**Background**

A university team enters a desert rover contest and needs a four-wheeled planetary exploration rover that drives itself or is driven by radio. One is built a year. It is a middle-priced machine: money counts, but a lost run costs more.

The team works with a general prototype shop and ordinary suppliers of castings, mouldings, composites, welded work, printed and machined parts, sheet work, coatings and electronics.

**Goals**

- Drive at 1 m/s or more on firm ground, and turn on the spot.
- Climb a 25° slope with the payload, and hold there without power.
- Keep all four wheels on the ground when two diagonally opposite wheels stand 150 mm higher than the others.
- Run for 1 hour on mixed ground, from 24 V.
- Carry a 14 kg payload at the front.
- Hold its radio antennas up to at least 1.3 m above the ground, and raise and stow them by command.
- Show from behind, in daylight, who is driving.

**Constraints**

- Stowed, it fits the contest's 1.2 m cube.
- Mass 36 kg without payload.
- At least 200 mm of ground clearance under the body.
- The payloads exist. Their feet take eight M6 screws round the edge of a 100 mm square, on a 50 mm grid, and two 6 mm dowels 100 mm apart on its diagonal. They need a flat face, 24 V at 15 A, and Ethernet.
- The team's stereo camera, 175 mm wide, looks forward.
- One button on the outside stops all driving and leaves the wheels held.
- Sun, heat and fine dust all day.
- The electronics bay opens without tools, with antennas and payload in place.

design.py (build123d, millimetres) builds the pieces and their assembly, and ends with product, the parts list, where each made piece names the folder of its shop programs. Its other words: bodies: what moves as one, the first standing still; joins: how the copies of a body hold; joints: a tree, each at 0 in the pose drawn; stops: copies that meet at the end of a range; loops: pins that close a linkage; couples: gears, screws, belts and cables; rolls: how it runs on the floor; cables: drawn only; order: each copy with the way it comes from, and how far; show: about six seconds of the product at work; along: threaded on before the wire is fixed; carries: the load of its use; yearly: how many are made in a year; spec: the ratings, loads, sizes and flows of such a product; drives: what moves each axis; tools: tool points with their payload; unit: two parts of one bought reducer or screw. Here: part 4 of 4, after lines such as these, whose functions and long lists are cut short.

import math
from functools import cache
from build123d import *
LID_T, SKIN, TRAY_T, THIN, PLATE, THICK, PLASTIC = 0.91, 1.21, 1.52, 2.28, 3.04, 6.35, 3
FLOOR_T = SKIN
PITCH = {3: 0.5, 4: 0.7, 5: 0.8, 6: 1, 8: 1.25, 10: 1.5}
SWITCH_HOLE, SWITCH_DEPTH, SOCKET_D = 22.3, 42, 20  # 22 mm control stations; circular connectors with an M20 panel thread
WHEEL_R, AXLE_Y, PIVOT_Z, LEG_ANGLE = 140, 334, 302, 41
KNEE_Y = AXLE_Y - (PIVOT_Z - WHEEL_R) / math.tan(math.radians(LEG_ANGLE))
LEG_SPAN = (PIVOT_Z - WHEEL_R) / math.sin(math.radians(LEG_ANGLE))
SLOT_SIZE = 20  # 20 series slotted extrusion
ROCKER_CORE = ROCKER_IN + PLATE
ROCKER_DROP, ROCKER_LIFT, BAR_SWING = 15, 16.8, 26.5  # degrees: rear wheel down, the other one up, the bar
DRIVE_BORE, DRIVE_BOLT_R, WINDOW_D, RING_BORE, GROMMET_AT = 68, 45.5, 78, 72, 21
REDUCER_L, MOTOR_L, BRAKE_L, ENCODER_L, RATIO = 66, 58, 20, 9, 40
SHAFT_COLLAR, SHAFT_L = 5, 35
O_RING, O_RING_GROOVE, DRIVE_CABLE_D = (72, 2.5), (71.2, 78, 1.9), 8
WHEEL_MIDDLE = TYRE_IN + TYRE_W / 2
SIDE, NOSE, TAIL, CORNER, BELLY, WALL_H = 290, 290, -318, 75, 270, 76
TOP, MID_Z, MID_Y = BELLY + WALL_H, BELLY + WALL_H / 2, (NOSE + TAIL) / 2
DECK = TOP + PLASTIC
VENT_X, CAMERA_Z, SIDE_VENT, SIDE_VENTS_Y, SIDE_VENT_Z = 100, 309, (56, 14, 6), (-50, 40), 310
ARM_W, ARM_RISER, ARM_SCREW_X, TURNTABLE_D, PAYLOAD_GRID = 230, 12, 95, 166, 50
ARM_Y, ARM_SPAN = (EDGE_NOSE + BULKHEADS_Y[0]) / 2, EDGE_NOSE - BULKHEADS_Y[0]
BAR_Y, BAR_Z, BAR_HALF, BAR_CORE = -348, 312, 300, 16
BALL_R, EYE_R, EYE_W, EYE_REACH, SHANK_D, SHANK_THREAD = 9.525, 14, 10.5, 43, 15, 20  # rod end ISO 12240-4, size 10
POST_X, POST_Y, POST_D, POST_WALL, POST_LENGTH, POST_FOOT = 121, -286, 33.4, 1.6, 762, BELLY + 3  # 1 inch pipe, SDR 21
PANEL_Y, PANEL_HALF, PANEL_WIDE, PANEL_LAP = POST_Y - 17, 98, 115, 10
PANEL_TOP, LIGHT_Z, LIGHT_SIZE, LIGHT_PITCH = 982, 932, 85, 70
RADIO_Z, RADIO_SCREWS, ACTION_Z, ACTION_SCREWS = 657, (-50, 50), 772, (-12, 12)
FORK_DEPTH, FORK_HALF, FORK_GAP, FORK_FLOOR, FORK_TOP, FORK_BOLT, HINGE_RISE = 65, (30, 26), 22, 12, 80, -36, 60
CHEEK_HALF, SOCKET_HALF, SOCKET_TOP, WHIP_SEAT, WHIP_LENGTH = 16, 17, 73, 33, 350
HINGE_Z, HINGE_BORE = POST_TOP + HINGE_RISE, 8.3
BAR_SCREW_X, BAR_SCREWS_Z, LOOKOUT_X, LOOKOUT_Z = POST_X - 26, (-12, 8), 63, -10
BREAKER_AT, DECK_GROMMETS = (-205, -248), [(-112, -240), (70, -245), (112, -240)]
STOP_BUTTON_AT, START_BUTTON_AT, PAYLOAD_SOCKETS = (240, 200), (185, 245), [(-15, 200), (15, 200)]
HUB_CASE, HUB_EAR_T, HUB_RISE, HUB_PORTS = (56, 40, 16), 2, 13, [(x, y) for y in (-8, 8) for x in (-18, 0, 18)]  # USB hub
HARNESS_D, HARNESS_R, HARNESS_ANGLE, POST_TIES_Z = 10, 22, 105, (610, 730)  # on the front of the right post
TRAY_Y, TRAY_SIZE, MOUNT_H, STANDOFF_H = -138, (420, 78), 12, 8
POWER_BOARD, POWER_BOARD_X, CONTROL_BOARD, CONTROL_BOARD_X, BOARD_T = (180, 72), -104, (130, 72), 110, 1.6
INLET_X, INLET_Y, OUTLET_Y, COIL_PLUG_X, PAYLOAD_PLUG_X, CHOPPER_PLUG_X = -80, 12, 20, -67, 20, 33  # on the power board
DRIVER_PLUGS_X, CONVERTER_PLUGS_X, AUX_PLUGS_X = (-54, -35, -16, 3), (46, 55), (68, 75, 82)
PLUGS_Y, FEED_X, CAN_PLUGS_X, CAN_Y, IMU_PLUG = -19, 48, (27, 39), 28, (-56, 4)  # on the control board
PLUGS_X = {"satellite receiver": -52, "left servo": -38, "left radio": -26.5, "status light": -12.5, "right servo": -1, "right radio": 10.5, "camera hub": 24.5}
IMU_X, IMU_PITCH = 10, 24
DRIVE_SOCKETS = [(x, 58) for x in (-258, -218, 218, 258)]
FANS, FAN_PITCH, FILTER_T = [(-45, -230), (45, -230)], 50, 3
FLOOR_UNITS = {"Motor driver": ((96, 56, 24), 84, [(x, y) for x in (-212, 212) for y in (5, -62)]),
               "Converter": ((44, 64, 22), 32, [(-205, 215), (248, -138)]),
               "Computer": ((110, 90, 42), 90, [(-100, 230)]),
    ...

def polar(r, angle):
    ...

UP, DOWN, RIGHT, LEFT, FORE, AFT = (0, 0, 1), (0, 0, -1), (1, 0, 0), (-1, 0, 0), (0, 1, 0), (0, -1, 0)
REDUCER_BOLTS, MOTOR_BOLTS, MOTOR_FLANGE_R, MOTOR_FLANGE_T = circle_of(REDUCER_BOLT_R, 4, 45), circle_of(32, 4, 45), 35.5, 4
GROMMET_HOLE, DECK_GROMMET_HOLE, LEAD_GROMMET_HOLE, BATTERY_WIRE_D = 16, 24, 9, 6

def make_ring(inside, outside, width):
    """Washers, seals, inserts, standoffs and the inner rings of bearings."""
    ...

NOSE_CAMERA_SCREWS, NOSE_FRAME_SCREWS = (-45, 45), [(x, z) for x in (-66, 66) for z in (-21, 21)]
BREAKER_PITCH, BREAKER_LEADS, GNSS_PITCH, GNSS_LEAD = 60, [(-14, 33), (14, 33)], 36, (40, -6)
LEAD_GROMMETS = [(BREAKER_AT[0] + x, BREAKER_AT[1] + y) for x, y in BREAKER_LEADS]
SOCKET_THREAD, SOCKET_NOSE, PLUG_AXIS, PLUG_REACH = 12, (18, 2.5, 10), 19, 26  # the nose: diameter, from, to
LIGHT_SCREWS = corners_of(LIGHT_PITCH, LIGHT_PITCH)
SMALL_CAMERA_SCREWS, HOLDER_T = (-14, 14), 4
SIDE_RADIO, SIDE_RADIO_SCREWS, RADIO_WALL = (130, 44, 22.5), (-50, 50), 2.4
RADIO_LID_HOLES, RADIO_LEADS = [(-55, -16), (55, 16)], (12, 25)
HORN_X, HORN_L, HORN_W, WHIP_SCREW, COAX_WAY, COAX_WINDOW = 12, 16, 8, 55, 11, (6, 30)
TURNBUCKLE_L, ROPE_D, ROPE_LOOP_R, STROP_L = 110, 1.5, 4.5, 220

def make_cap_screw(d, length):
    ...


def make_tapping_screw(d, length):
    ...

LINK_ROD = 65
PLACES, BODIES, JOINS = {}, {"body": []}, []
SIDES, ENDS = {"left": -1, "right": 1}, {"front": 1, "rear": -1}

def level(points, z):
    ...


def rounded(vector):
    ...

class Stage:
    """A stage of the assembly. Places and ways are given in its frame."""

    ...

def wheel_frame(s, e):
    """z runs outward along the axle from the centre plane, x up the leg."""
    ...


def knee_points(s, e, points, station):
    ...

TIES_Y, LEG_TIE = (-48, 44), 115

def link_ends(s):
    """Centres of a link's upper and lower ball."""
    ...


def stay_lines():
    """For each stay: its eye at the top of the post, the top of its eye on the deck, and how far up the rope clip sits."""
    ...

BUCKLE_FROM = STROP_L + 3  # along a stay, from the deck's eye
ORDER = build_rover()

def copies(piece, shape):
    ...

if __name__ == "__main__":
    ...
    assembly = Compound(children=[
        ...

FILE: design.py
        *copies("Screw M6x12", make_cap_screw(6, 12)),  # Screw M6x12
        *copies("Screw M6x50", make_cap_screw(6, 50)),  # Screw M6x50
        *copies("Screw M8x20", make_cap_screw(8, 20)),  # Screw M8x20
        *copies("Screw M8x90", make_cap_screw(8, 90)),  # Screw M8x90
        *copies("Tapping screw 2.9x9.5", make_tapping_screw(2.9, 9.5)),  # Tapping screw 2.9x9.5
        *copies("Tapping screw 3.5x13", make_tapping_screw(3.5, 13)),  # Tapping screw 3.5x13
        *copies("Tapping screw 3.5x16", make_tapping_screw(3.5, 16)),  # Tapping screw 3.5x16
        *copies("Washer M5", make_ring(5.3, 10, 1)),  # Washer M5
    ])


# ---------------------------------------------------------------- the product

BLUE, DEEP_BLUE, WHITE, BLACK, BRIGHT = "#0f6fd6 plastic", "#124cb4 plastic", "#ecebef plastic", "black plastic", "aluminium"
ALLOY, BENDING_ALLOY = "aluminium 6061-T6", "aluminium 5052-H32"
MADE = [
    (ALLOY, BRIGHT, ["Floor", "Front wall", "Rear wall", "Side wall", "Right side wall", "Corner wall", "Front bulkhead", "Rear bulkhead", "Wear plate", "Arm plate", "Payload flange", "Tray", "Cross tube", "Pivot housing",
                     "Pivot plate", "Knee plate", "Foot plate", "End ring", "Rim plate", "Bar plate", "Bar hub", "Bar end", "Bearing spacer", "Knee sleeve", "Wheel spacer", "Crush sleeve",
                     "Stop arm", "Stop channel", "Rim spacer", "Foot sleeve", "Riser sleeve", "Axle pillar", "Cap sleeve", "Hub sleeve", "Link sleeve", "Link spacer"]),
    (ALLOY, "#9a9a96 anodised aluminium", ["Drive hub"]),
    (ALLOY, "blue anodised aluminium", ["Motor carrier", "Wheel spider"]),
    (ALLOY, "#2b2826 paint", ["Pivot cap", "Crossbar"]),
    ("aluminium 6063-T6", BRIGHT, ["Beam", "Leg"]),
    (BENDING_ALLOY, BRIGHT, ["Corner bracket", "Lid", "Battery cradle", "Battery strap"]),
    ("alloy steel 42CrMo4", "zinc steel", ["Stub axle", "Bar pin"]),
    ("stainless steel 303", "stainless steel", ["Stop pin"]),
    ("brass C360", "brass", ["Hinge sleeve"]),
    ("ASA", BLUE, ["Hub cap", "Drive housing", "Foot core", "Pivot core", "Knee core", "Bar core", "Side pad", "Arm riser", "Camera frame", "Mast foot", "Cross clamp", "Clamp cap",
                   "Camera holder", "Antenna fork", "Antenna socket", "Receiver cover", "Rear deck", "Brace foot"]),
    ("ASA", DEEP_BLUE, ["Bar guide", "Brace", "Radio housing", "Radio lid", "Front deck"]),
    ("ASA", WHITE, ["Lower panel", "Main panel", "Top panel"]),
    ("PVC", WHITE, ["Post"]),
    ("acrylic", BLACK, ["Drive window"]),
    ("TPU", "#e6d9c8 plastic", ["Tyre"]),
    ("foam", "black rubber", ["Lid gasket", "Side vent mat", "Nose vent mat"]),
    ("FR4", "green plastic", ["Power board", "Control board"])]


def thread(d, start, way, length, male=False, pitch=None):
    return {"male": male, "d": d, "pitch": pitch or PITCH[d], "from": list(start), "to": [a + b * length for a, b in zip(start, way)]}


def threads(d, points, way, length):
    return [thread(d, p, way, length) for p in points]


def bought(name, finish, material, grams, tapped=(), **words):
    return {"bought": name, "finish": finish, "material": material, "grams": grams, **({"threads": list(tapped)} if tapped else {}), **words}


def unit(name, finish, grams, pitch, d=4):
    return bought(name, finish, ALLOY, grams, threads(d, [(-pitch / 2, 0, 0), (pitch / 2, 0, 0)], UP, 8))


def floor_unit(piece, name, finish, grams):
    return {piece: unit(name, finish, grams, FLOOR_UNITS[piece][1])}


def panel_socket(name, *more):
    return bought(name, BLACK, "PA6", 12, [thread(SOCKET_D, (0, 0, 0), DOWN, SOCKET_THREAD, True, 1.5), *more])


def fastener(piece):
    kind, _, size = piece.rpartition(" ")
    standard = {"Screw": "ISO4762", "Button screw": "ISO7380", "Tapping screw": "TAPPING", "Lock nut": "ISO10511", "Countersunk screw": "ISO10642", "Washer": "ISO7089"}.get(kind)
    return standard and {"bought": f"{standard} {size}", "finish": "blackened steel" if kind == "Screw" else "stainless steel"}


MOTOR, REDUCER = "brushless motor 24 V 200 W 3600 rpm with spring brake 0.5 N m, winding thermistor, Hall sensors and magnetic encoder", "planetary gearbox size 60, two stages, 40:1, 30 N m"
SERVO, ROD_END, BIG_BEARING = "digital servo 5 V 2.5 N m, 180 degrees, with horn", "rod end ISO 12240-4 size 10, female M10, with high-misalignment spacers 10 to 8", "ball bearing 61816-2RS 80x100x10"
UPPER_ROD_END = "rod end ISO 12240-4 size 10, female M10, with hardened high-misalignment spacers 10 to 6"
BREAKER, STOP_SWITCH, START_SWITCH = "circuit breaker and isolator 48 V 60 A, surface mount", "emergency stop switch 22 mm, latching, 24 V 6 A", "push button 22 mm, momentary, 24 V 6 A"
SMALL_CAMERA_THREADS = [(x, 0, 0) for x in SMALL_CAMERA_SCREWS]
PIECES = {
    **{name: {"folder": name.lower().replace(" ", "_"), "material": material, "finish": finish} for material, finish, names in MADE for name in names},
    "Black hub cap": {"folder": "hub_cap", "material": "ASA", "finish": BLACK},
    **{piece: fastener(piece) for piece in PLACES if fastener(piece)},
    "Thin nut M20": {"bought": "ISO4035 M20x1"}, "Jam nut": {"bought": "ISO4035 M10"}, "Set screw": {"bought": "ISO4026 M4x8"}, "Link rod": {"bought": f"ROD M10x{LINK_ROD}", "finish": "blackened steel"},
    "Clinch nut M5": {"bought": "CLINCH M5"}, "Standoff": {"bought": f"STANDOFF M3x{STANDOFF_H}"}, "Insert M4": {"bought": "INSERT M4x8"}, "Insert M5": {"bought": "INSERT M5x9"},
    "Pivot bearing inner ring": {"bought": "BEARING 6004"}, "Pivot bearing outer ring": {"bought": "BEARING 6004"}, "O-ring": {"bought": f"ORING {O_RING[0]}x{O_RING[1]}"},
    "Drive socket": panel_socket("panel socket M20, IP67, 3 contacts of 20 A and 12 for signals", thread(SOCKET_NOSE[0], (0, 0, SOCKET_NOSE[1]), UP, SOCKET_NOSE[2] - SOCKET_NOSE[1], True, 1)),
    "Drive plug": bought("angled cable plug, IP67, 3 contacts of 20 A and 12 for signals, with strain relief", BLACK, "PA6", 20, [thread(SOCKET_NOSE[0], (0, 0, SOCKET_NOSE[1] + 1), UP, SOCKET_NOSE[2] - SOCKET_NOSE[1] - 1, pitch=1)]),
    "Payload power socket": panel_socket("bayonet panel socket M20, IP67 when open, 2 contacts of 20 A"), "Payload data socket": panel_socket("bayonet panel socket M20, IP67 when open, RJ45"),
    "Socket nut": bought("panel nut M20x1.5", BLACK, "PA6", 2, [thread(SOCKET_D, (0, 0, 0), UP, 5, pitch=1.5)]),
    "Deck insert": bought("flanged threaded insert M3x3 for plastic sheet", "brass", "brass C360", 0.5, [thread(3, (0, 0, -0.8), UP, PLASTIC + 0.8)]),
    "Reducer case": bought(REDUCER, "steel", "steel", 690, threads(5, level(REDUCER_BOLTS, 0), DOWN, 11) + threads(3, level(MOTOR_BOLTS, -REDUCER_L), UP, 7)),
    "Sun pinion": bought(REDUCER, "steel", "steel", 10),
    "Reducer output": bought(REDUCER, "steel", "steel", 400, [thread(5, (0, 0, SHAFT_L), DOWN, 14)]),
    "Motor stator": bought(MOTOR, "blackened steel", "steel", 370), "Motor rotor": bought(MOTOR, "steel", "steel", 150),
    "Brake": bought(MOTOR, "zinc steel", "steel", 140), "Encoder": bought(MOTOR, BLACK, "PA6", 10),
    "Key": bought("parallel key DIN 6885 A 5x5x20", "steel", "steel", 4),
    "Shaft seal": bought("lip seal 25x40x7 NBR", "black rubber", "rubber NBR", 8),
    "Wheel bearing inner ring": bought(BIG_BEARING, "steel", "steel", 55), "Wheel bearing outer ring": bought(BIG_BEARING, "blackened steel", "steel", 95),
    "Circlip": bought("circlip DIN 471 80x2.5", "blackened steel", "spring steel", 27, flexible=True),
    "Hub washer": bought("washer 5.3x22x2", "stainless steel", "stainless steel 304", 6),
    "Grommet": bought("split rubber grommet 8x16x3", "black rubber", "rubber EPDM", 2),
    "Deck grommet": bought("split membrane grommet for a 24 mm hole and cables of 4 to 10 mm", "black rubber", "rubber EPDM", 4), "Lead grommet": bought("rubber grommet 6x9x3", "black rubber", "rubber EPDM", 1),
    "Edge trim": bought("rubber edge trim for 6 mm plate, 280 long", "black rubber", "rubber EPDM", 4),
    "Foam pad": bought("self-adhesive foam tape 25x6, 120 long", "black rubber", "foam", 3),
    "Leg tie": bought("cable tie 4.5x200", WHITE, "PA6", 1, flexible=True), **dict.fromkeys(("Beam tie", "Post tie"), bought("cable tie 4.5x160", WHITE, "PA6", 1, flexible=True)),
    "Buffer": bought("polyurethane buffer 20x6, 90 Shore A, with M5 stud", "black rubber", "TPU", 5, [thread(5, (0, 0, 0), DOWN, 6, True)]),
    "Bush": bought("flanged plain bush 16x20x12", "bronze", "sintered bronze", 12),
    "Rod end": bought(ROD_END, "zinc steel", "steel", 56, [thread(10, (EYE_REACH, 0, 0), LEFT, SHANK_THREAD)]), "Rod end ball": bought(ROD_END, "steel", "steel", 24),
    "Upper rod end": bought(UPPER_ROD_END, "zinc steel", "steel", 56, [thread(10, (EYE_REACH, 0, 0), LEFT, SHANK_THREAD)]), "Upper rod end ball": bought(UPPER_ROD_END, "steel", "steel", 26),
    "Rubber mount": bought("rubber mount 15x12, M4 both ends", "black rubber", "rubber NR", 5, [thread(4, (0, 0, 0), UP, MOUNT_H)]),
    "Battery": bought("lithium iron phosphate battery 24 V 20 Ah with protection board and thermistor, XT90", "#1d2b4a plastic", "ABS", 3800),
    **floor_unit("Motor driver", "brushless motor driver 24 V 25 A with CAN and its switchable 120 ohm terminator, current sensing, thermistor input, safe torque off and a separately fed brake output", "#8a1f1f paint", 120),
    **floor_unit("Converter", "DC converter 24 V to 5 to 12 V, set to its rail, 10 A", BRIGHT, 70),
    **floor_unit("Computer", "embedded computer 12 V 25 W", "#2b2826 paint", 300),
    **floor_unit("Network switch", "Ethernet switch 24 V 5 W, five ports, with two passive power injectors", "#2b2826 paint", 130),
    **floor_unit("Contactor", "contactor 24 V coil with suppressor, 100 A, with auxiliary contact", BLACK, 190),
    **floor_unit("Brake chopper", "brake chopper 24 V, on at 30 V, with 4 ohm resistor for 225 W peak", BRIGHT, 150),
    **floor_unit("Main fuse", "fuse 60 A 58 V in its holder", BLACK, 45),
    **floor_unit("Coil fuse", "blade fuse 3 A 32 V in its holder", BLACK, 15),
    "Inertial unit": unit("inertial unit and compass 5 V 0.3 W", "#c8501e paint", 20, IMU_PITCH, 3),
    "Satellite receiver": unit("satellite receiver with patch antenna 5 V 0.5 W", BLACK, 35, GNSS_PITCH, 3),
    "Fan": bought("fan 60 mm 24 V 2 W", BLACK, "PBT-GF30", 40, threads(4, [(k * FAN_PITCH / 2, k * FAN_PITCH / 2, 0) for k in (-1, 1)], UP, 10)),
    "Fan filter": bought("mesh filter 60 mm, washable", BLACK, "ABS", 5),
    "Breaker": bought(BREAKER, BLACK, "bakelite", 120), "Breaker button": bought(BREAKER, "red plastic", "PA6", 1),
    "Stop switch": bought(STOP_SWITCH, BLACK, "PA6", 35, [thread(22, (0, 0, 0), DOWN, 16, True, 1.5)]), "Stop button": bought(STOP_SWITCH, "red plastic", "PA6", 10),
    "Start switch": bought(START_SWITCH, BLACK, "PA6", 25, [thread(22, (0, 0, 0), DOWN, 16, True, 1.5)]), "Start button": bought(START_SWITCH, "green plastic", "PA6", 1),
    "USB hub": bought("USB hub 5 V 1 W, four ports of 1 A, sealed, with its own supply input", WHITE, "ABS", 45),
    "Switch nut": bought("panel nut M22x1.5", BLACK, "PA6", 3, [thread(22, (0, 0, 0), UP, 6, pitch=1.5)]),
    "Stereo camera": bought("stereo camera 175 mm, USB 5 V 2 W", BLACK, ALLOY, 135, threads(4, [(x, 0, 0) for x in NOSE_CAMERA_SCREWS], UP, 8)),
    "Mast camera": bought("wide-angle camera, USB 5 V 1 W", BLACK, "ABS", 25, threads(3, SMALL_CAMERA_THREADS, UP, 7)),
    "Lookout camera": bought("navigation camera, USB 5 V 1 W", BLACK, "ABS", 40, threads(3, SMALL_CAMERA_THREADS, DOWN, 7)),
    "Action camera": bought("action camera, USB 5 V 4 W, on a tilting foot", BLACK, "PC", 150, threads(4, [(x, 0, 0) for x in ACTION_SCREWS], UP, 9)),
    "Network radio": bought("network radio 2.4 GHz 24 V 6.5 W, two RP-SMA sockets", WHITE, "ASA", 300, threads(4, [(0, y, 0) for y in RADIO_SCREWS], UP, 9)),
    "Side radio": bought("telemetry radio 900 MHz 5 V 2 W with built-in antenna", "#2b2826 paint", ALLOY, 80,
                         threads(3, [(x, 0, 0) for x in SIDE_RADIO_SCREWS], UP, 7) + threads(3, level(RADIO_LID_HOLES, SIDE_RADIO[2]), DOWN, 7)),
    "Status light": bought("LED matrix 8x8 RGB 5 V 10 W", "#ff5a6e plastic", "PC", 50, threads(3, level(LIGHT_SCREWS, 0), UP, 6)),
    "Servo": bought(SERVO, BLACK, "PA6-GF30", 55), "Servo horn": bought(SERVO, "blackened steel", ALLOY, 5, [thread(3, (0, 0, HORN_X - FORK_HALF[0]), UP, 10)]),
    "Whip": bought("whip antenna 2.4 GHz 9 dBi, 50 ohm, with RP-SMA lead", BLACK, "TPU", 55),
    "Eye bolt M4": bought("eye bolt M4x11", "stainless steel", "stainless steel 304", 5, [thread(4, (0, 0, 0), DOWN, 11, True)]),
    "Eye bolt M5": bought("eye bolt M5x60", "stainless steel", "stainless steel 304", 13, [thread(5, (0, 0, 0), DOWN, 60, True)]),
    "Eye nut": bought("eye nut M5", "stainless steel", "stainless steel 304", 9, [thread(5, (0, 0, 0), UP, 9)]),
    "Turnbuckle": bought("turnbuckle M3, eye and eye", "stainless steel", "stainless steel 304", 20),
    "Strop": bought("wire rope 1.5 mm, 230 long, with a loop at each end", "stainless steel", "stainless steel 304", 3, flexible=True),
    "Rope clip": bought("wire rope clip 1.5 mm", "stainless steel", "stainless steel 304", 9),
    "Thumb screw": bought("knurled thumb screw DIN 464 M3x10", "stainless steel", "stainless steel 303", 4, [thread(3, (0, 0, 0), DOWN, 10, True)])}

WHEELS = [(f"{end} {side}", side, [s * WHEEL_MIDDLE, e * AXLE_Y, WHEEL_R]) for side, s in SIDES.items() for end, e in ENDS.items()]
JOINTS = [
    *({"name": f"{side} rocker", "type": "hinge", "on": "body", "moves": f"{side} rocker", "at": [s * SIDE, KNEE_Y, PIVOT_Z], "axis": RIGHT, "range": [-ROCKER_LIFT, ROCKER_DROP],
       "holds_by": "load"} for side, s in SIDES.items()),
    {"name": "differential", "type": "hinge", "on": "body", "moves": "bar", "at": [0, BAR_Y, BAR_Z], "axis": FORE, "range": [-BAR_SWING, BAR_SWING], "holds_by": "load"},
    *({"name": f"{side} link", "type": "ball", "on": "bar", "moves": f"{side} link", "at": rounded(link_ends(s)[0]), "axis": rounded((link_ends(s)[1] - link_ends(s)[0]).normalized())} for side, s in SIDES.items()),
    *({"name": f"{name} {part}", "type": "hinge", "on": f"{side} rocker", "moves": f"{name} {part}", "at": centre, "axis": LEFT} for name, side, centre in WHEELS for part in ("wheel", "rotor")),
    *({"name": f"{side} antenna", "type": "hinge", "on": "body", "moves": f"{side} antenna", "at": [s * POST_X, POST_Y, HINGE_Z], "axis": LEFT, "range": [-90, 90]} for side, s in SIDES.items())]

RED_WIRE, BLACK_WIRE, SLEEVE, YELLOW_WIRE, PALE_WIRE = "red rubber", "black rubber", "#16205c rubber", "#e6c04a rubber", "#c9b9a8 rubber"


def cable(d, finish, *runs):
    """Each run is a body's name and the points that the cable passes on that body."""
    points = [(run[0], Vector(*p)) for run in runs for p in run[1:]]
    ways = [(b - a).normalized() for (_, a), (_, b) in zip(points, points[1:])]
    ways = [ways[0], *((a + b).normalized() for a, b in zip(ways, ways[1:])), ways[-1]]
    return {"d": d, "finish": finish, "through": [[body, [round(v, 1) for v in p], [round(v, 2) for v in way]] for (body, p), way in zip(points, ways)]}


def lead(d, finish, *points, s=1):
    return cable(d, finish, ("body", *((s * x, y, z) for x, y, z in points)))


def drive_cable(side, s, e):
    """Phases, brake and sensor leads in one sleeve: out of the drive's window, up the leg, under the beam, and in a loop to a plug under the floor."""
    middle, foot = ROCKER_CORE + SLOT_SIZE / 2, Stage(frame=wheel_frame(s, e))
    leg = [foot.point((x, s * e * t, u)) for x, t, u in ((GROMMET_AT, 0, 343), (GROMMET_AT, 0, 326), (27, 6, 308), (48, 26, 302), (80, 42, 318), (108, 36, 338), (LEG_SPAN - LEG_TIE, 29, middle), (160, 38, middle))]
    knee = knee_points(s, e, [(22, -80) if e > 0 else (12, -72), (-18, -56)], middle)
    x, y = DRIVE_SOCKETS[2 if e > 0 else 3]
    plug = (x, y - e * PLUG_REACH, BELLY - FLOOR_T - PLUG_AXIS)
    if e > 0:
        beam, loop = [(339, 96, 240)], [(318, 51, 234), (287, 2, 234), (249, -8, 241), (226, 10, 247), plug]
    else:
        beam = [(middle, y, z) for y, z in ((-88, 250), (TIES_Y[0], 268), (0, 268), (TIES_Y[1], 268))] + [(332, 83, 254)]
        loop = [(318, 122, 241), (288, 132, 241), (264, 114, 245), plug]
    return cable(DRIVE_CABLE_D, SLEEVE, (f"{side} rocker", *leg, *knee, *((s * x, y, z) for x, y, z in beam)), ("body", *((s * x, y, z) for x, y, z in loop)))


def upper_rope(top, foot):
    """From the post's eye down to a loop through the turnbuckle."""
    down = (foot - top).normalized()
    eye, through = foot - down * (BUCKLE_FROM + TURNBUCKLE_L), down.cross(Vector(RIGHT)).normalized()
    return cable(ROPE_D, "steel", ("body", top, *(eye + down * u + through * v for u, v in ((-24, 1), (-1, 4), (4, 0), (-1, -4), (-24, -1)))))


BOARD_Z = BELLY + MOUNT_H + STANDOFF_H + BOARD_T
HARNESS_FOOT, HARNESS_HEAD = (110, -186, 307), (112, -256, 925)  # where the mast's leads leave their sleeve
FRONT_LEFT, REAR_LEFT, FRONT_RIGHT, REAR_RIGHT = range(4)
DRIVER_PORTS = {"bus in": -38, "bus out": -30, "supply": -10, "stop in": 8, "stop out": 16, "motor": 34}  # outward along the socket strip


def on_power(x, y=OUTLET_Y):
    return POWER_BOARD_X + x, TRAY_Y + y, BOARD_Z


def on_control(x, y=PLUGS_Y):
    return CONTROL_BOARD_X + x, TRAY_Y + y, BOARD_Z


def on_unit(piece, x, k=0):
    """A place on a floor unit's socket strip."""
    (_, d, h), _, places = FLOOR_UNITS[piece]
    return places[k][0] + x, places[k][1] - d / 2 + 4, BELLY + h - 6


def on_driver(k, port):
    return on_unit("Motor driver", DRIVER_PORTS[port] * (-1 if k < FRONT_RIGHT else 1), k)


def on_hub(k):
    return -HUB_PORTS[k][0], PANEL_Y + HUB_CASE[2] - 2, LIGHT_Z - LIGHT_PITCH / 2 + HUB_RISE + HUB_PORTS[k][1]


def in_socket(k):
    return *DRIVE_SOCKETS[k], BELLY - FLOOR_T + SOCKET_THREAD


def under_deck(place, depth, x=0):
    return place[0] + x, place[1], DECK - depth


# Rails and what hangs on them
#   24 V, 60 A: battery, 60 A fuse, breaker, contactor, and the power board's 85 A screw terminals (10 mm2). Both fuses lie under the lid.
#   24 V, 3 A fuse, from the breaker: the stop rail. It runs through the stop button, then through the start button or the contactor's
#     auxiliary contact beside it, to the contactor's coil and to each driver's safe-torque-off input and brake supply (1.4 A in all).
#     Pressed, the stop button kills the drivers' power stages and the four brake coils itself, whatever the motors feed back into the bus:
#     the spring brakes fall in (4 x 20 N m) and the contactor opens. Released, nothing starts until the start button is pressed.
#   24 V, 15 A fuse each: power board to the four motor drivers (2.5 mm2). Each driver feeds its motor and brake, and reads its Hall sensors,
#     encoder and winding thermistor, through one sleeved cable with a plug under the floor. It lowers the current from 90 C in the winding.
#     Commands come over CAN from the control board, in the middle of the bus. The two front drivers end it, and only their terminators are switched on.
#   24 V, 10 A fuse: brake chopper, which holds the bus at 30 V when the battery is full or cut off (225 W; a descent of 25 degrees gives 180).
#   24 V, 20 A fuse: the payload's power socket in the front deck (2.5 mm2), behind the contactor; its data socket goes to the network switch.
#   24 V, 2 A fuse: network switch, which feeds the network radio over its Ethernet lead, and the two fans.
#   24 V, 7.5 A fuse: power board to the two converters.
#   12 V, 3 A: left converter to the computer, which has three USB leads: the stereo camera, the control board, and the hub on the mast.
#   5 V, 8 A: right converter to the control board, and from there, each through a resettable fuse of 0.5 to 2.6 A, the two servos, the status light,
#     the side radios, the inertial unit, the satellite receiver and the mast's USB hub. The hub feeds and reads the mast, action and lookout cameras.
#   The mast's harness holds five leads: status light, right servo, right radio, and the hub's supply and USB lead.
# Only the battery's and the stop rail's wires are single cores; each other lead is a sheath with all its cores, and plugs inside the body are not drawn
CABLES = [
    *(drive_cable(side, s, e) for side, s in SIDES.items() for e in ENDS.values()),
    # Battery, main fuse, breaker, contactor, power board
    lead(BATTERY_WIRE_D, RED_WIRE, (-150, -64, 313), (-166, -66, 315), (-199, -76, 322), (-224, -106, 324), (-230, -122, 308), on_unit("Main fuse", 14)),
    lead(BATTERY_WIRE_D, RED_WIRE, on_unit("Main fuse", -14), (-261, -132, 302), (-257, -151, 315), (-246, -186, 314), (-235, -205, 318), (-222, -214, 334), (*LEAD_GROMMETS[0], TOP - 2),
         (*LEAD_GROMMETS[0], DECK + 12)),
    lead(BATTERY_WIRE_D, RED_WIRE, (*LEAD_GROMMETS[1], DECK + 12), (*LEAD_GROMMETS[1], 320)),
    lead(BATTERY_WIRE_D, RED_WIRE, (-184, -195, 314), (-184, -180, 313), (-184, -163, 306), on_power(INLET_X, -INLET_Y)),
    lead(BATTERY_WIRE_D, BLACK_WIRE, (-150, -54, 313), (-167, -55, 318), (-187, -69, 329), (-190, -100, 328), (-186, -120, 309), on_power(INLET_X, INLET_Y)),
    # Stop circuit
    lead(2.5, RED_WIRE, (-198, -210, 320), (-203, -205, 325), (-212, -195, 326), (-226, -179, 313), (-235, -165, 297), on_unit("Coil fuse", 10)),
    lead(2.5, RED_WIRE, on_unit("Coil fuse", -10), (-262, -153, 296), (-272, -135, 313), (-272, -60, 322), (-268, 31, 325), (-239, 88, 305), (-200, 106, 286), (-100, 104, 282),
         (150, 104, 282), (215, 108, 318), (240, 159, 339), (251, 174, 314), (250, 186, 301), under_deck(STOP_BUTTON_AT, SWITCH_DEPTH, 4)),
    lead(2.5, RED_WIRE, under_deck(STOP_BUTTON_AT, SWITCH_DEPTH, -4), (231, 205, 296), (213, 223, 288), (196, 240, 296), under_deck(START_BUTTON_AT, SWITCH_DEPTH, 6)),
    lead(4, BLACK_WIRE, under_deck(START_BUTTON_AT, SWITCH_DEPTH, -6), (177, 236, 296), (176, 216, 291), (178, 179, 322), (172, 147, 335), (150, 112, 312), (99, 111, 283), (-101, 112, 282),
         (-170, 108, 298), (-205, 88, 318), (-225, 30, 334), (-222, -100, 336), (-212, -150, 312), (-207, -180, 303), (-206, -195, 302)),
    lead(2.5, BLACK_WIRE, (-168, -195, 304), (-168, -182, 308), (-170, -160, 320), (-172, -132, 316), (-171, -121, 303), on_power(COIL_PLUG_X)),
    lead(2.5, RED_WIRE, (-216, -195, 296), (-216, -180, 296), (-212, -130, 300), (-216, -98, 304), (-220, -88, 298), on_driver(REAR_LEFT, "stop in")),
    lead(2.5, RED_WIRE, on_driver(REAR_LEFT, "stop out"), (-228, -82, 299), (-225, -53, 309), (-221, -26, 299), on_driver(FRONT_LEFT, "stop in")),
    lead(2.5, RED_WIRE, under_deck(START_BUTTON_AT, SWITCH_DEPTH), (188, 239, 296), (194, 215, 293), (198, 180, 322), (200, 147, 335), (202, 88, 314), (212, 20, 311), (220, -14, 300),
         on_driver(FRONT_RIGHT, "stop in")),
    lead(2.5, RED_WIRE, on_driver(FRONT_RIGHT, "stop out"), (228, -25, 298), (225, -52, 308), (220, -81, 300), on_driver(REAR_RIGHT, "stop in")),
    # Drivers, and their leads to the sockets in the floor
    lead(5, RED_WIRE, on_power(DRIVER_PLUGS_X[0]), (-165, -112, 304), (-181, -99, 313), (-196, -89, 303), on_driver(REAR_LEFT, "supply")),
    lead(5, RED_WIRE, on_power(DRIVER_PLUGS_X[1]), (-142, -116, 312), (-165, -100, 336), (-198, -60, 334), (-202, -24, 310), on_driver(FRONT_LEFT, "supply")),
    lead(5, RED_WIRE, on_power(DRIVER_PLUGS_X[2]), (-115, -115, 310), (-95, -107, 330), (100, -104, 331), (180, -93, 322), (197, -88, 305), on_driver(REAR_RIGHT, "supply")),
    lead(5, RED_WIRE, on_power(DRIVER_PLUGS_X[3]), (-99, -118, 314), (-75, -114, 336), (30, -114, 338), (140, -110, 336), (192, -70, 334), (202, -24, 310), on_driver(FRONT_RIGHT, "supply")),
    lead(4, BLACK_WIRE, on_power(CHOPPER_PLUG_X), (-66, -124, 304), (-45, -139, 324), (130, -146, 330), (185, -185, 318), (196, -225, 318), (198, -239, 308), on_unit("Brake chopper", 0)),
    *(lead(DRIVE_CABLE_D, SLEEVE, in_socket(2), (217, 54, 298), (217, 34, 326), (228, -1, 329), (238, -17, 312), on_driver(FRONT_RIGHT, "motor"), s=s) for s in SIDES.values()),
    *(lead(DRIVE_CABLE_D, SLEEVE, in_socket(3), (258, 53, 299), (258, 35, 326), (257, -10, 342), (251, -71, 335), (248, -86, 313), on_driver(REAR_RIGHT, "motor"),
           s=s) for s in SIDES.values()),
    # Payload, converters, network switch and fans
    lead(5, RED_WIRE, on_power(PAYLOAD_PLUG_X), (-90, -112, 302), (-109, -100, 311), (-141, -87, 302), (-156, -60, 296), (-160, 20, 300), (-174, 70, 301), (-166, 97, 300), (-120, 107, 307),
         (-70, 118, 332), (-39, 150, 338), (-38, 199, 297), (-24, 222, 297), (-13, 225, 315), under_deck(PAYLOAD_SOCKETS[0], SOCKET_THREAD)),
    lead(4, BLACK_WIRE, on_power(CONVERTER_PLUGS_X[0]), (-62, -113, 302), (-77, -102, 316), (-139, -83, 323), (-159, -40, 328), (-167, 40, 322), (-184, 88, 321), (-205, 147, 336),
         (-214, 179, 313), on_unit("Converter", -10)),
    lead(4, BLACK_WIRE, on_power(CONVERTER_PLUGS_X[1]), (-44, -122, 305), (-24, -130, 321), (190, -132, 321), (231, -158, 312), (237, -164, 300), on_unit("Converter", -10, 1)),
    lead(4, RED_WIRE, on_unit("Converter", 10), (-191, 187, 303), (-172, 188, 322), (-150, 189, 318), on_unit("Computer", -40)),
    lead(4, RED_WIRE, on_unit("Converter", 10, 1), (253, -168, 301), (232, -170, 322), (179, -163, 315), (164, -159, 302), on_control(FEED_X)),
    lead(3, RED_WIRE, on_power(AUX_PLUGS_X[0]), (-32, -114, 300), (-10, -99, 311), (120, -94, 312), (150, -70, 310), (152, 40, 310), (137, 88, 315), (138, 121, 325), (138, 150, 334),
         (138, 179, 313), on_unit("Network switch", 38)),
    lead(2.5, BLACK_WIRE, on_power(AUX_PLUGS_X[1]), (-29, -123, 304), (-26, -150, 310), (-22, -185, 298), (-24, -193, 286), (-24, -200, 282)),
    lead(2.5, BLACK_WIRE, on_power(AUX_PLUGS_X[2]), (-21, -123, 303), (-10, -152, 308), (14, -184, 298), (22, -193, 286), (24, -200, 282)),
    # CAN, sensors, USB and Ethernet
    lead(3, YELLOW_WIRE, on_control(CAN_PLUGS_X[1] + 2, CAN_Y), (155, -106, 300), (164, -98, 306), (172, -90, 300), on_driver(REAR_RIGHT, "bus in")),
    lead(3, YELLOW_WIRE, on_driver(REAR_RIGHT, "bus out"), (182, -83, 298), (179, -58, 314), (174, -25, 300), on_driver(FRONT_RIGHT, "bus in")),
    lead(3, YELLOW_WIRE, on_control(CAN_PLUGS_X[0] + 2, CAN_Y), (133, -107, 299), (110, -99, 305), (-120, -103, 303), (-159, -94, 309), (-170, -89, 301), on_driver(REAR_LEFT, "bus in")),
    lead(3, YELLOW_WIRE, on_driver(REAR_LEFT, "bus out"), (-179, -79, 306), (-178, -51, 309), (-175, -25, 298), on_driver(FRONT_LEFT, "bus in")),
    lead(3, BLACK_WIRE, (IMU_X, -149, 291.5), (14, -148, 302), (32, -144, 314), (50, -140, 304), on_control(IMU_PLUG[0], 0)),
    lead(3, BLACK_WIRE, (25, -205, 358), (32, -206, 356), (38, -208, 350), (40, -208, 342), (39, -199, 325), (41, -182, 314), (54, -163, 304), on_control(PLUGS_X["satellite receiver"] + 4)),
    lead(4, BLACK_WIRE, on_control(10, 28), (123, -107, 304), (137, -90, 322), (153, -55, 323), (151, 40, 322), (120, 88, 320), (60, 106, 312), (-20, 110, 320), (-61, 147, 336),
         (-72, 178, 323), on_unit("Computer", 25)),
    lead(4, BLACK_WIRE, HARNESS_FOOT, (112, -170, 314), (130, -140, 312), (152, -96, 318), (160, -55, 316), (159, 40, 316), (128, 88, 304), (60, 102, 296), (-40, 104, 298), (-76, 118, 324),
         (-84, 150, 336), (-88, 182, 322), on_unit("Computer", 10)),
    lead(3, BLACK_WIRE, (VENT_X, NOSE, 302), (VENT_X, NOSE - 25, 302), (93, 249, 303), (76, 240, 304), (0, 242, 306), (-35, 222, 322), (-51, 195, 321), on_unit("Computer", 42)),
    lead(4, YELLOW_WIRE, on_unit("Network switch", -38), (55, 185, 302), (31, 183, 319), (-60, 182, 333), (-97, 187, 327), (-106, 188, 317), on_unit("Computer", -10)),
    lead(4, YELLOW_WIRE, on_unit("Network switch", -20), (73, 187, 302), (51, 198, 312), (26, 202, 320), under_deck(PAYLOAD_SOCKETS[1], SOCKET_THREAD)),

    lead(5, YELLOW_WIRE, on_unit("Network switch", 10), (110, 179, 313), (109, 150, 336), (114, 116, 321), (131, 90, 300), (149, 51, 298), (153, -70, 298), (129, -115, 318),
         (86, -160, 325), (72, -190, 317), (70, -232, 319), (*DECK_GROMMETS[1], TOP - 4), (*DECK_GROMMETS[1], DECK + 4), (74, -243, 420), (55, -250, 458), (10, -262, 466), (2, -268, 505),
         (18, -274, 550), (16, -274, 575)),
    # Mast
    lead(4, BLACK_WIRE, on_control(PLUGS_X["status light"] + 2.5), (102, -163, 301), (105, -172, 307), HARNESS_FOOT),
    lead(4, BLACK_WIRE, on_control(PLUGS_X["right servo"] + 2.5), (112, -164, 301), (111, -173, 306), HARNESS_FOOT),
    lead(3, BLACK_WIRE, on_control(PLUGS_X["right radio"] + 4), (123, -160, 303), (115, -172, 311), HARNESS_FOOT),
    lead(3, BLACK_WIRE, on_control(PLUGS_X["camera hub"] + 1), (132, -161, 302), (121, -172, 311), HARNESS_FOOT),
    lead(HARNESS_D, SLEEVE, HARNESS_FOOT, (110, -206, 307), (110, -225, 315), (111, -236, 329), (*DECK_GROMMETS[2], TOP), (*DECK_GROMMETS[2], DECK + 20), (114, -242, 470), (115, -247, 520),
         (115, -264, 580), *(Vector(POST_X, POST_Y, z) + Vector(*polar(HARNESS_R, HARNESS_ANGLE)) for z in POST_TIES_Z), (115, -264, 760), (114, -244, 825), (114, -244, 880), HARNESS_HEAD),
    lead(4, BLACK_WIRE, HARNESS_HEAD, (94, -266, 942), (40, -276, 945), (-30, -278, 962), (-51, -277, 1015), (-40, -281, 1067), (-29, -295, 1074), (-18, -309, 1056), (-13, -311, 1010),
         (-12, -310, LIGHT_Z + LIGHT_SIZE / 2)),
    lead(3, BLACK_WIRE, HARNESS_HEAD, (97, -260, 932), (50, -265, 927), (11, -269, 920), (2, -279, 919), on_hub(4)),
    lead(4, BLACK_WIRE, HARNESS_HEAD, (98, -256, 924), (54, -257, 909), (27, -267, 903), (20, -278, 902), on_hub(0)),
    lead(3, BLACK_WIRE, (20, -289, 860), (31, -285, 862), (41, -272, 874), (27, -263, 893), (6, -274, 901), on_hub(1)),
    lead(3, YELLOW_WIRE, (33, -257, 812), (46, -253, 818), (50, -244, 850), (10, -248, 888), (-14, -264, 900), (-18, -278, 902), on_hub(2)),
    lead(3, BLACK_WIRE, (LOOKOUT_X, POST_Y, 1062), (58, -286, 1015), (42, -278, 960), (24, -268, 928), (18, -278, 919), on_hub(3)),
    lead(3, BLACK_WIRE, (-LOOKOUT_X, POST_Y, 1062), (-62, -288, 1015), (-54, -285, 960), (-29, -270, 927), (-20, -279, 920), on_hub(5)),
    lead(4, BLACK_WIRE, (180, -286, 1098), (187, -286, 1088), (189, -286, 1050), (169, -280, 990), (146, -265, 949), (128, -258, 934), HARNESS_HEAD),
    lead(4, BLACK_WIRE, (-180, -286, 1098), (-187, -286, 1088), (-189, -286, 1039), (-166, -280, 985), (-149, -272, 950), (-153, -255, 859), (-155, -261, 790), (-155, -261, 760),
         (-155, -261, 580), (-155, -261, 560), (-147, -256, 519), (-112, -241, 474), (-114, -240, 356), (-114, -240, 338), (-106, -221, 318), (0, -196, 325), (25, -183, 323),
         (66, -163, 308), on_control(PLUGS_X["left servo"] + 2.5)),
    lead(3, BLACK_WIRE, (155, -274, 605), (155, -274, 565), (154, -272, 546), (124, -251, 526), (115, -247, 520)),
    lead(3, BLACK_WIRE, (-155, -274, 605), (-155, -274, 560), (-153, -271, 529), (-109, -243, 500), (-110, -240, 356), (-110, -240, 338), (-97, -219, 312), (-1, -201, 304), (30, -183, 305),
         (78, -165, 304), on_control(PLUGS_X["left radio"] + 4)),
    *(cable(3, PALE_WIRE, ("body", *((s * x, y, z) for x, y, z in ((20, -274, 751), (22, -274, 760), (40, -268, 774), (80, -258, 815), (84, -246, 890), (44, -243, 955), (48, -240, 1015), (114, -238, 1075)))),
            (f"{side} antenna", *((s * POST_X, POST_Y + y, HINGE_Z + z) for y, z in ((30, 17), (12, 18), (3, 21), (0, WHIP_SEAT))))) for side, s in SIDES.items()),
    *(upper_rope(top, foot) for top, foot, _ in stay_lines())]

product = {
    "name": "Four-wheel rocker rover",
    "yearly": 1,
    "pieces": PIECES,
    "bodies": BODIES,
    "joins": JOINS,
    "joints": JOINTS,
    "loops": [{"type": "ball", "between": [f"{side} link", f"{side} rocker"], "at": rounded(link_ends(s)[1]), "axis": RIGHT} for side, s in SIDES.items()],
    "stops": [{"joint": f"{side} rocker", "at": angle, "between": [f"Stop pin-{k + 1}", f"Buffer-{2 * k + n}"]} for k, side in enumerate(SIDES) for n, angle in ((1, ROCKER_DROP), (2, -ROCKER_LIFT))],
    "couples": [{"follows": f"{name} rotor", "drive": f"{name} wheel", "ratio": RATIO, "between": [f"Sun pinion-{k}", f"Reducer output-{k}"], "unit": True} for k, (name, _, _) in enumerate(WHEELS, 1)],
    "drives": [*({"joint": f"{name} wheel", "by": [f"Motor stator-{k}", f"Motor rotor-{k}"], "rated": 15, "peak": 30, "speed": 540, "brake": True} for k, (name, _, _) in enumerate(WHEELS, 1)),
               *({"joint": f"{side} antenna", "by": [f"Servo-{k}", f"Servo horn-{k}"], "rated": 0.8, "peak": 2.5, "speed": 300} for k, side in enumerate(SIDES, 1))],
    "rolls": {"along": FORE, "wheels": [[f"{name} wheel", f"Tyre-{2 * k - 1}", f"Tyre-{2 * k}"] for k, (name, _, _) in enumerate(WHEELS, 1)]},
    "tools": [{"on": "Payload flange-1", "at": [0, ARM_Y, DECK + ARM_RISER + PLATE + THICK], "payload_kg": 14}],
    "carries": [{"on": ["Payload flange-1"], "newtons": 140}],
    "cables": CABLES,
    "order": ORDER,
    "show": [{"move": {"left antenna": 90, "right antenna": 90}, "seconds": 0.8}, {"move": {"left antenna": 0, "right antenna": 0}, "seconds": 0.8}, {"light": True, "seconds": 0.3},
             {"move": {"roll": 700}, "seconds": 1.6}, {"move": {"left rocker": 10}, "seconds": 0.8}, {"move": {"left rocker": -10}, "seconds": 1.2}, {"move": {"left rocker": 0}, "seconds": 0.6}],
    "spec": {"grams": 36000, "volts": 24, "run_hours": 1}}
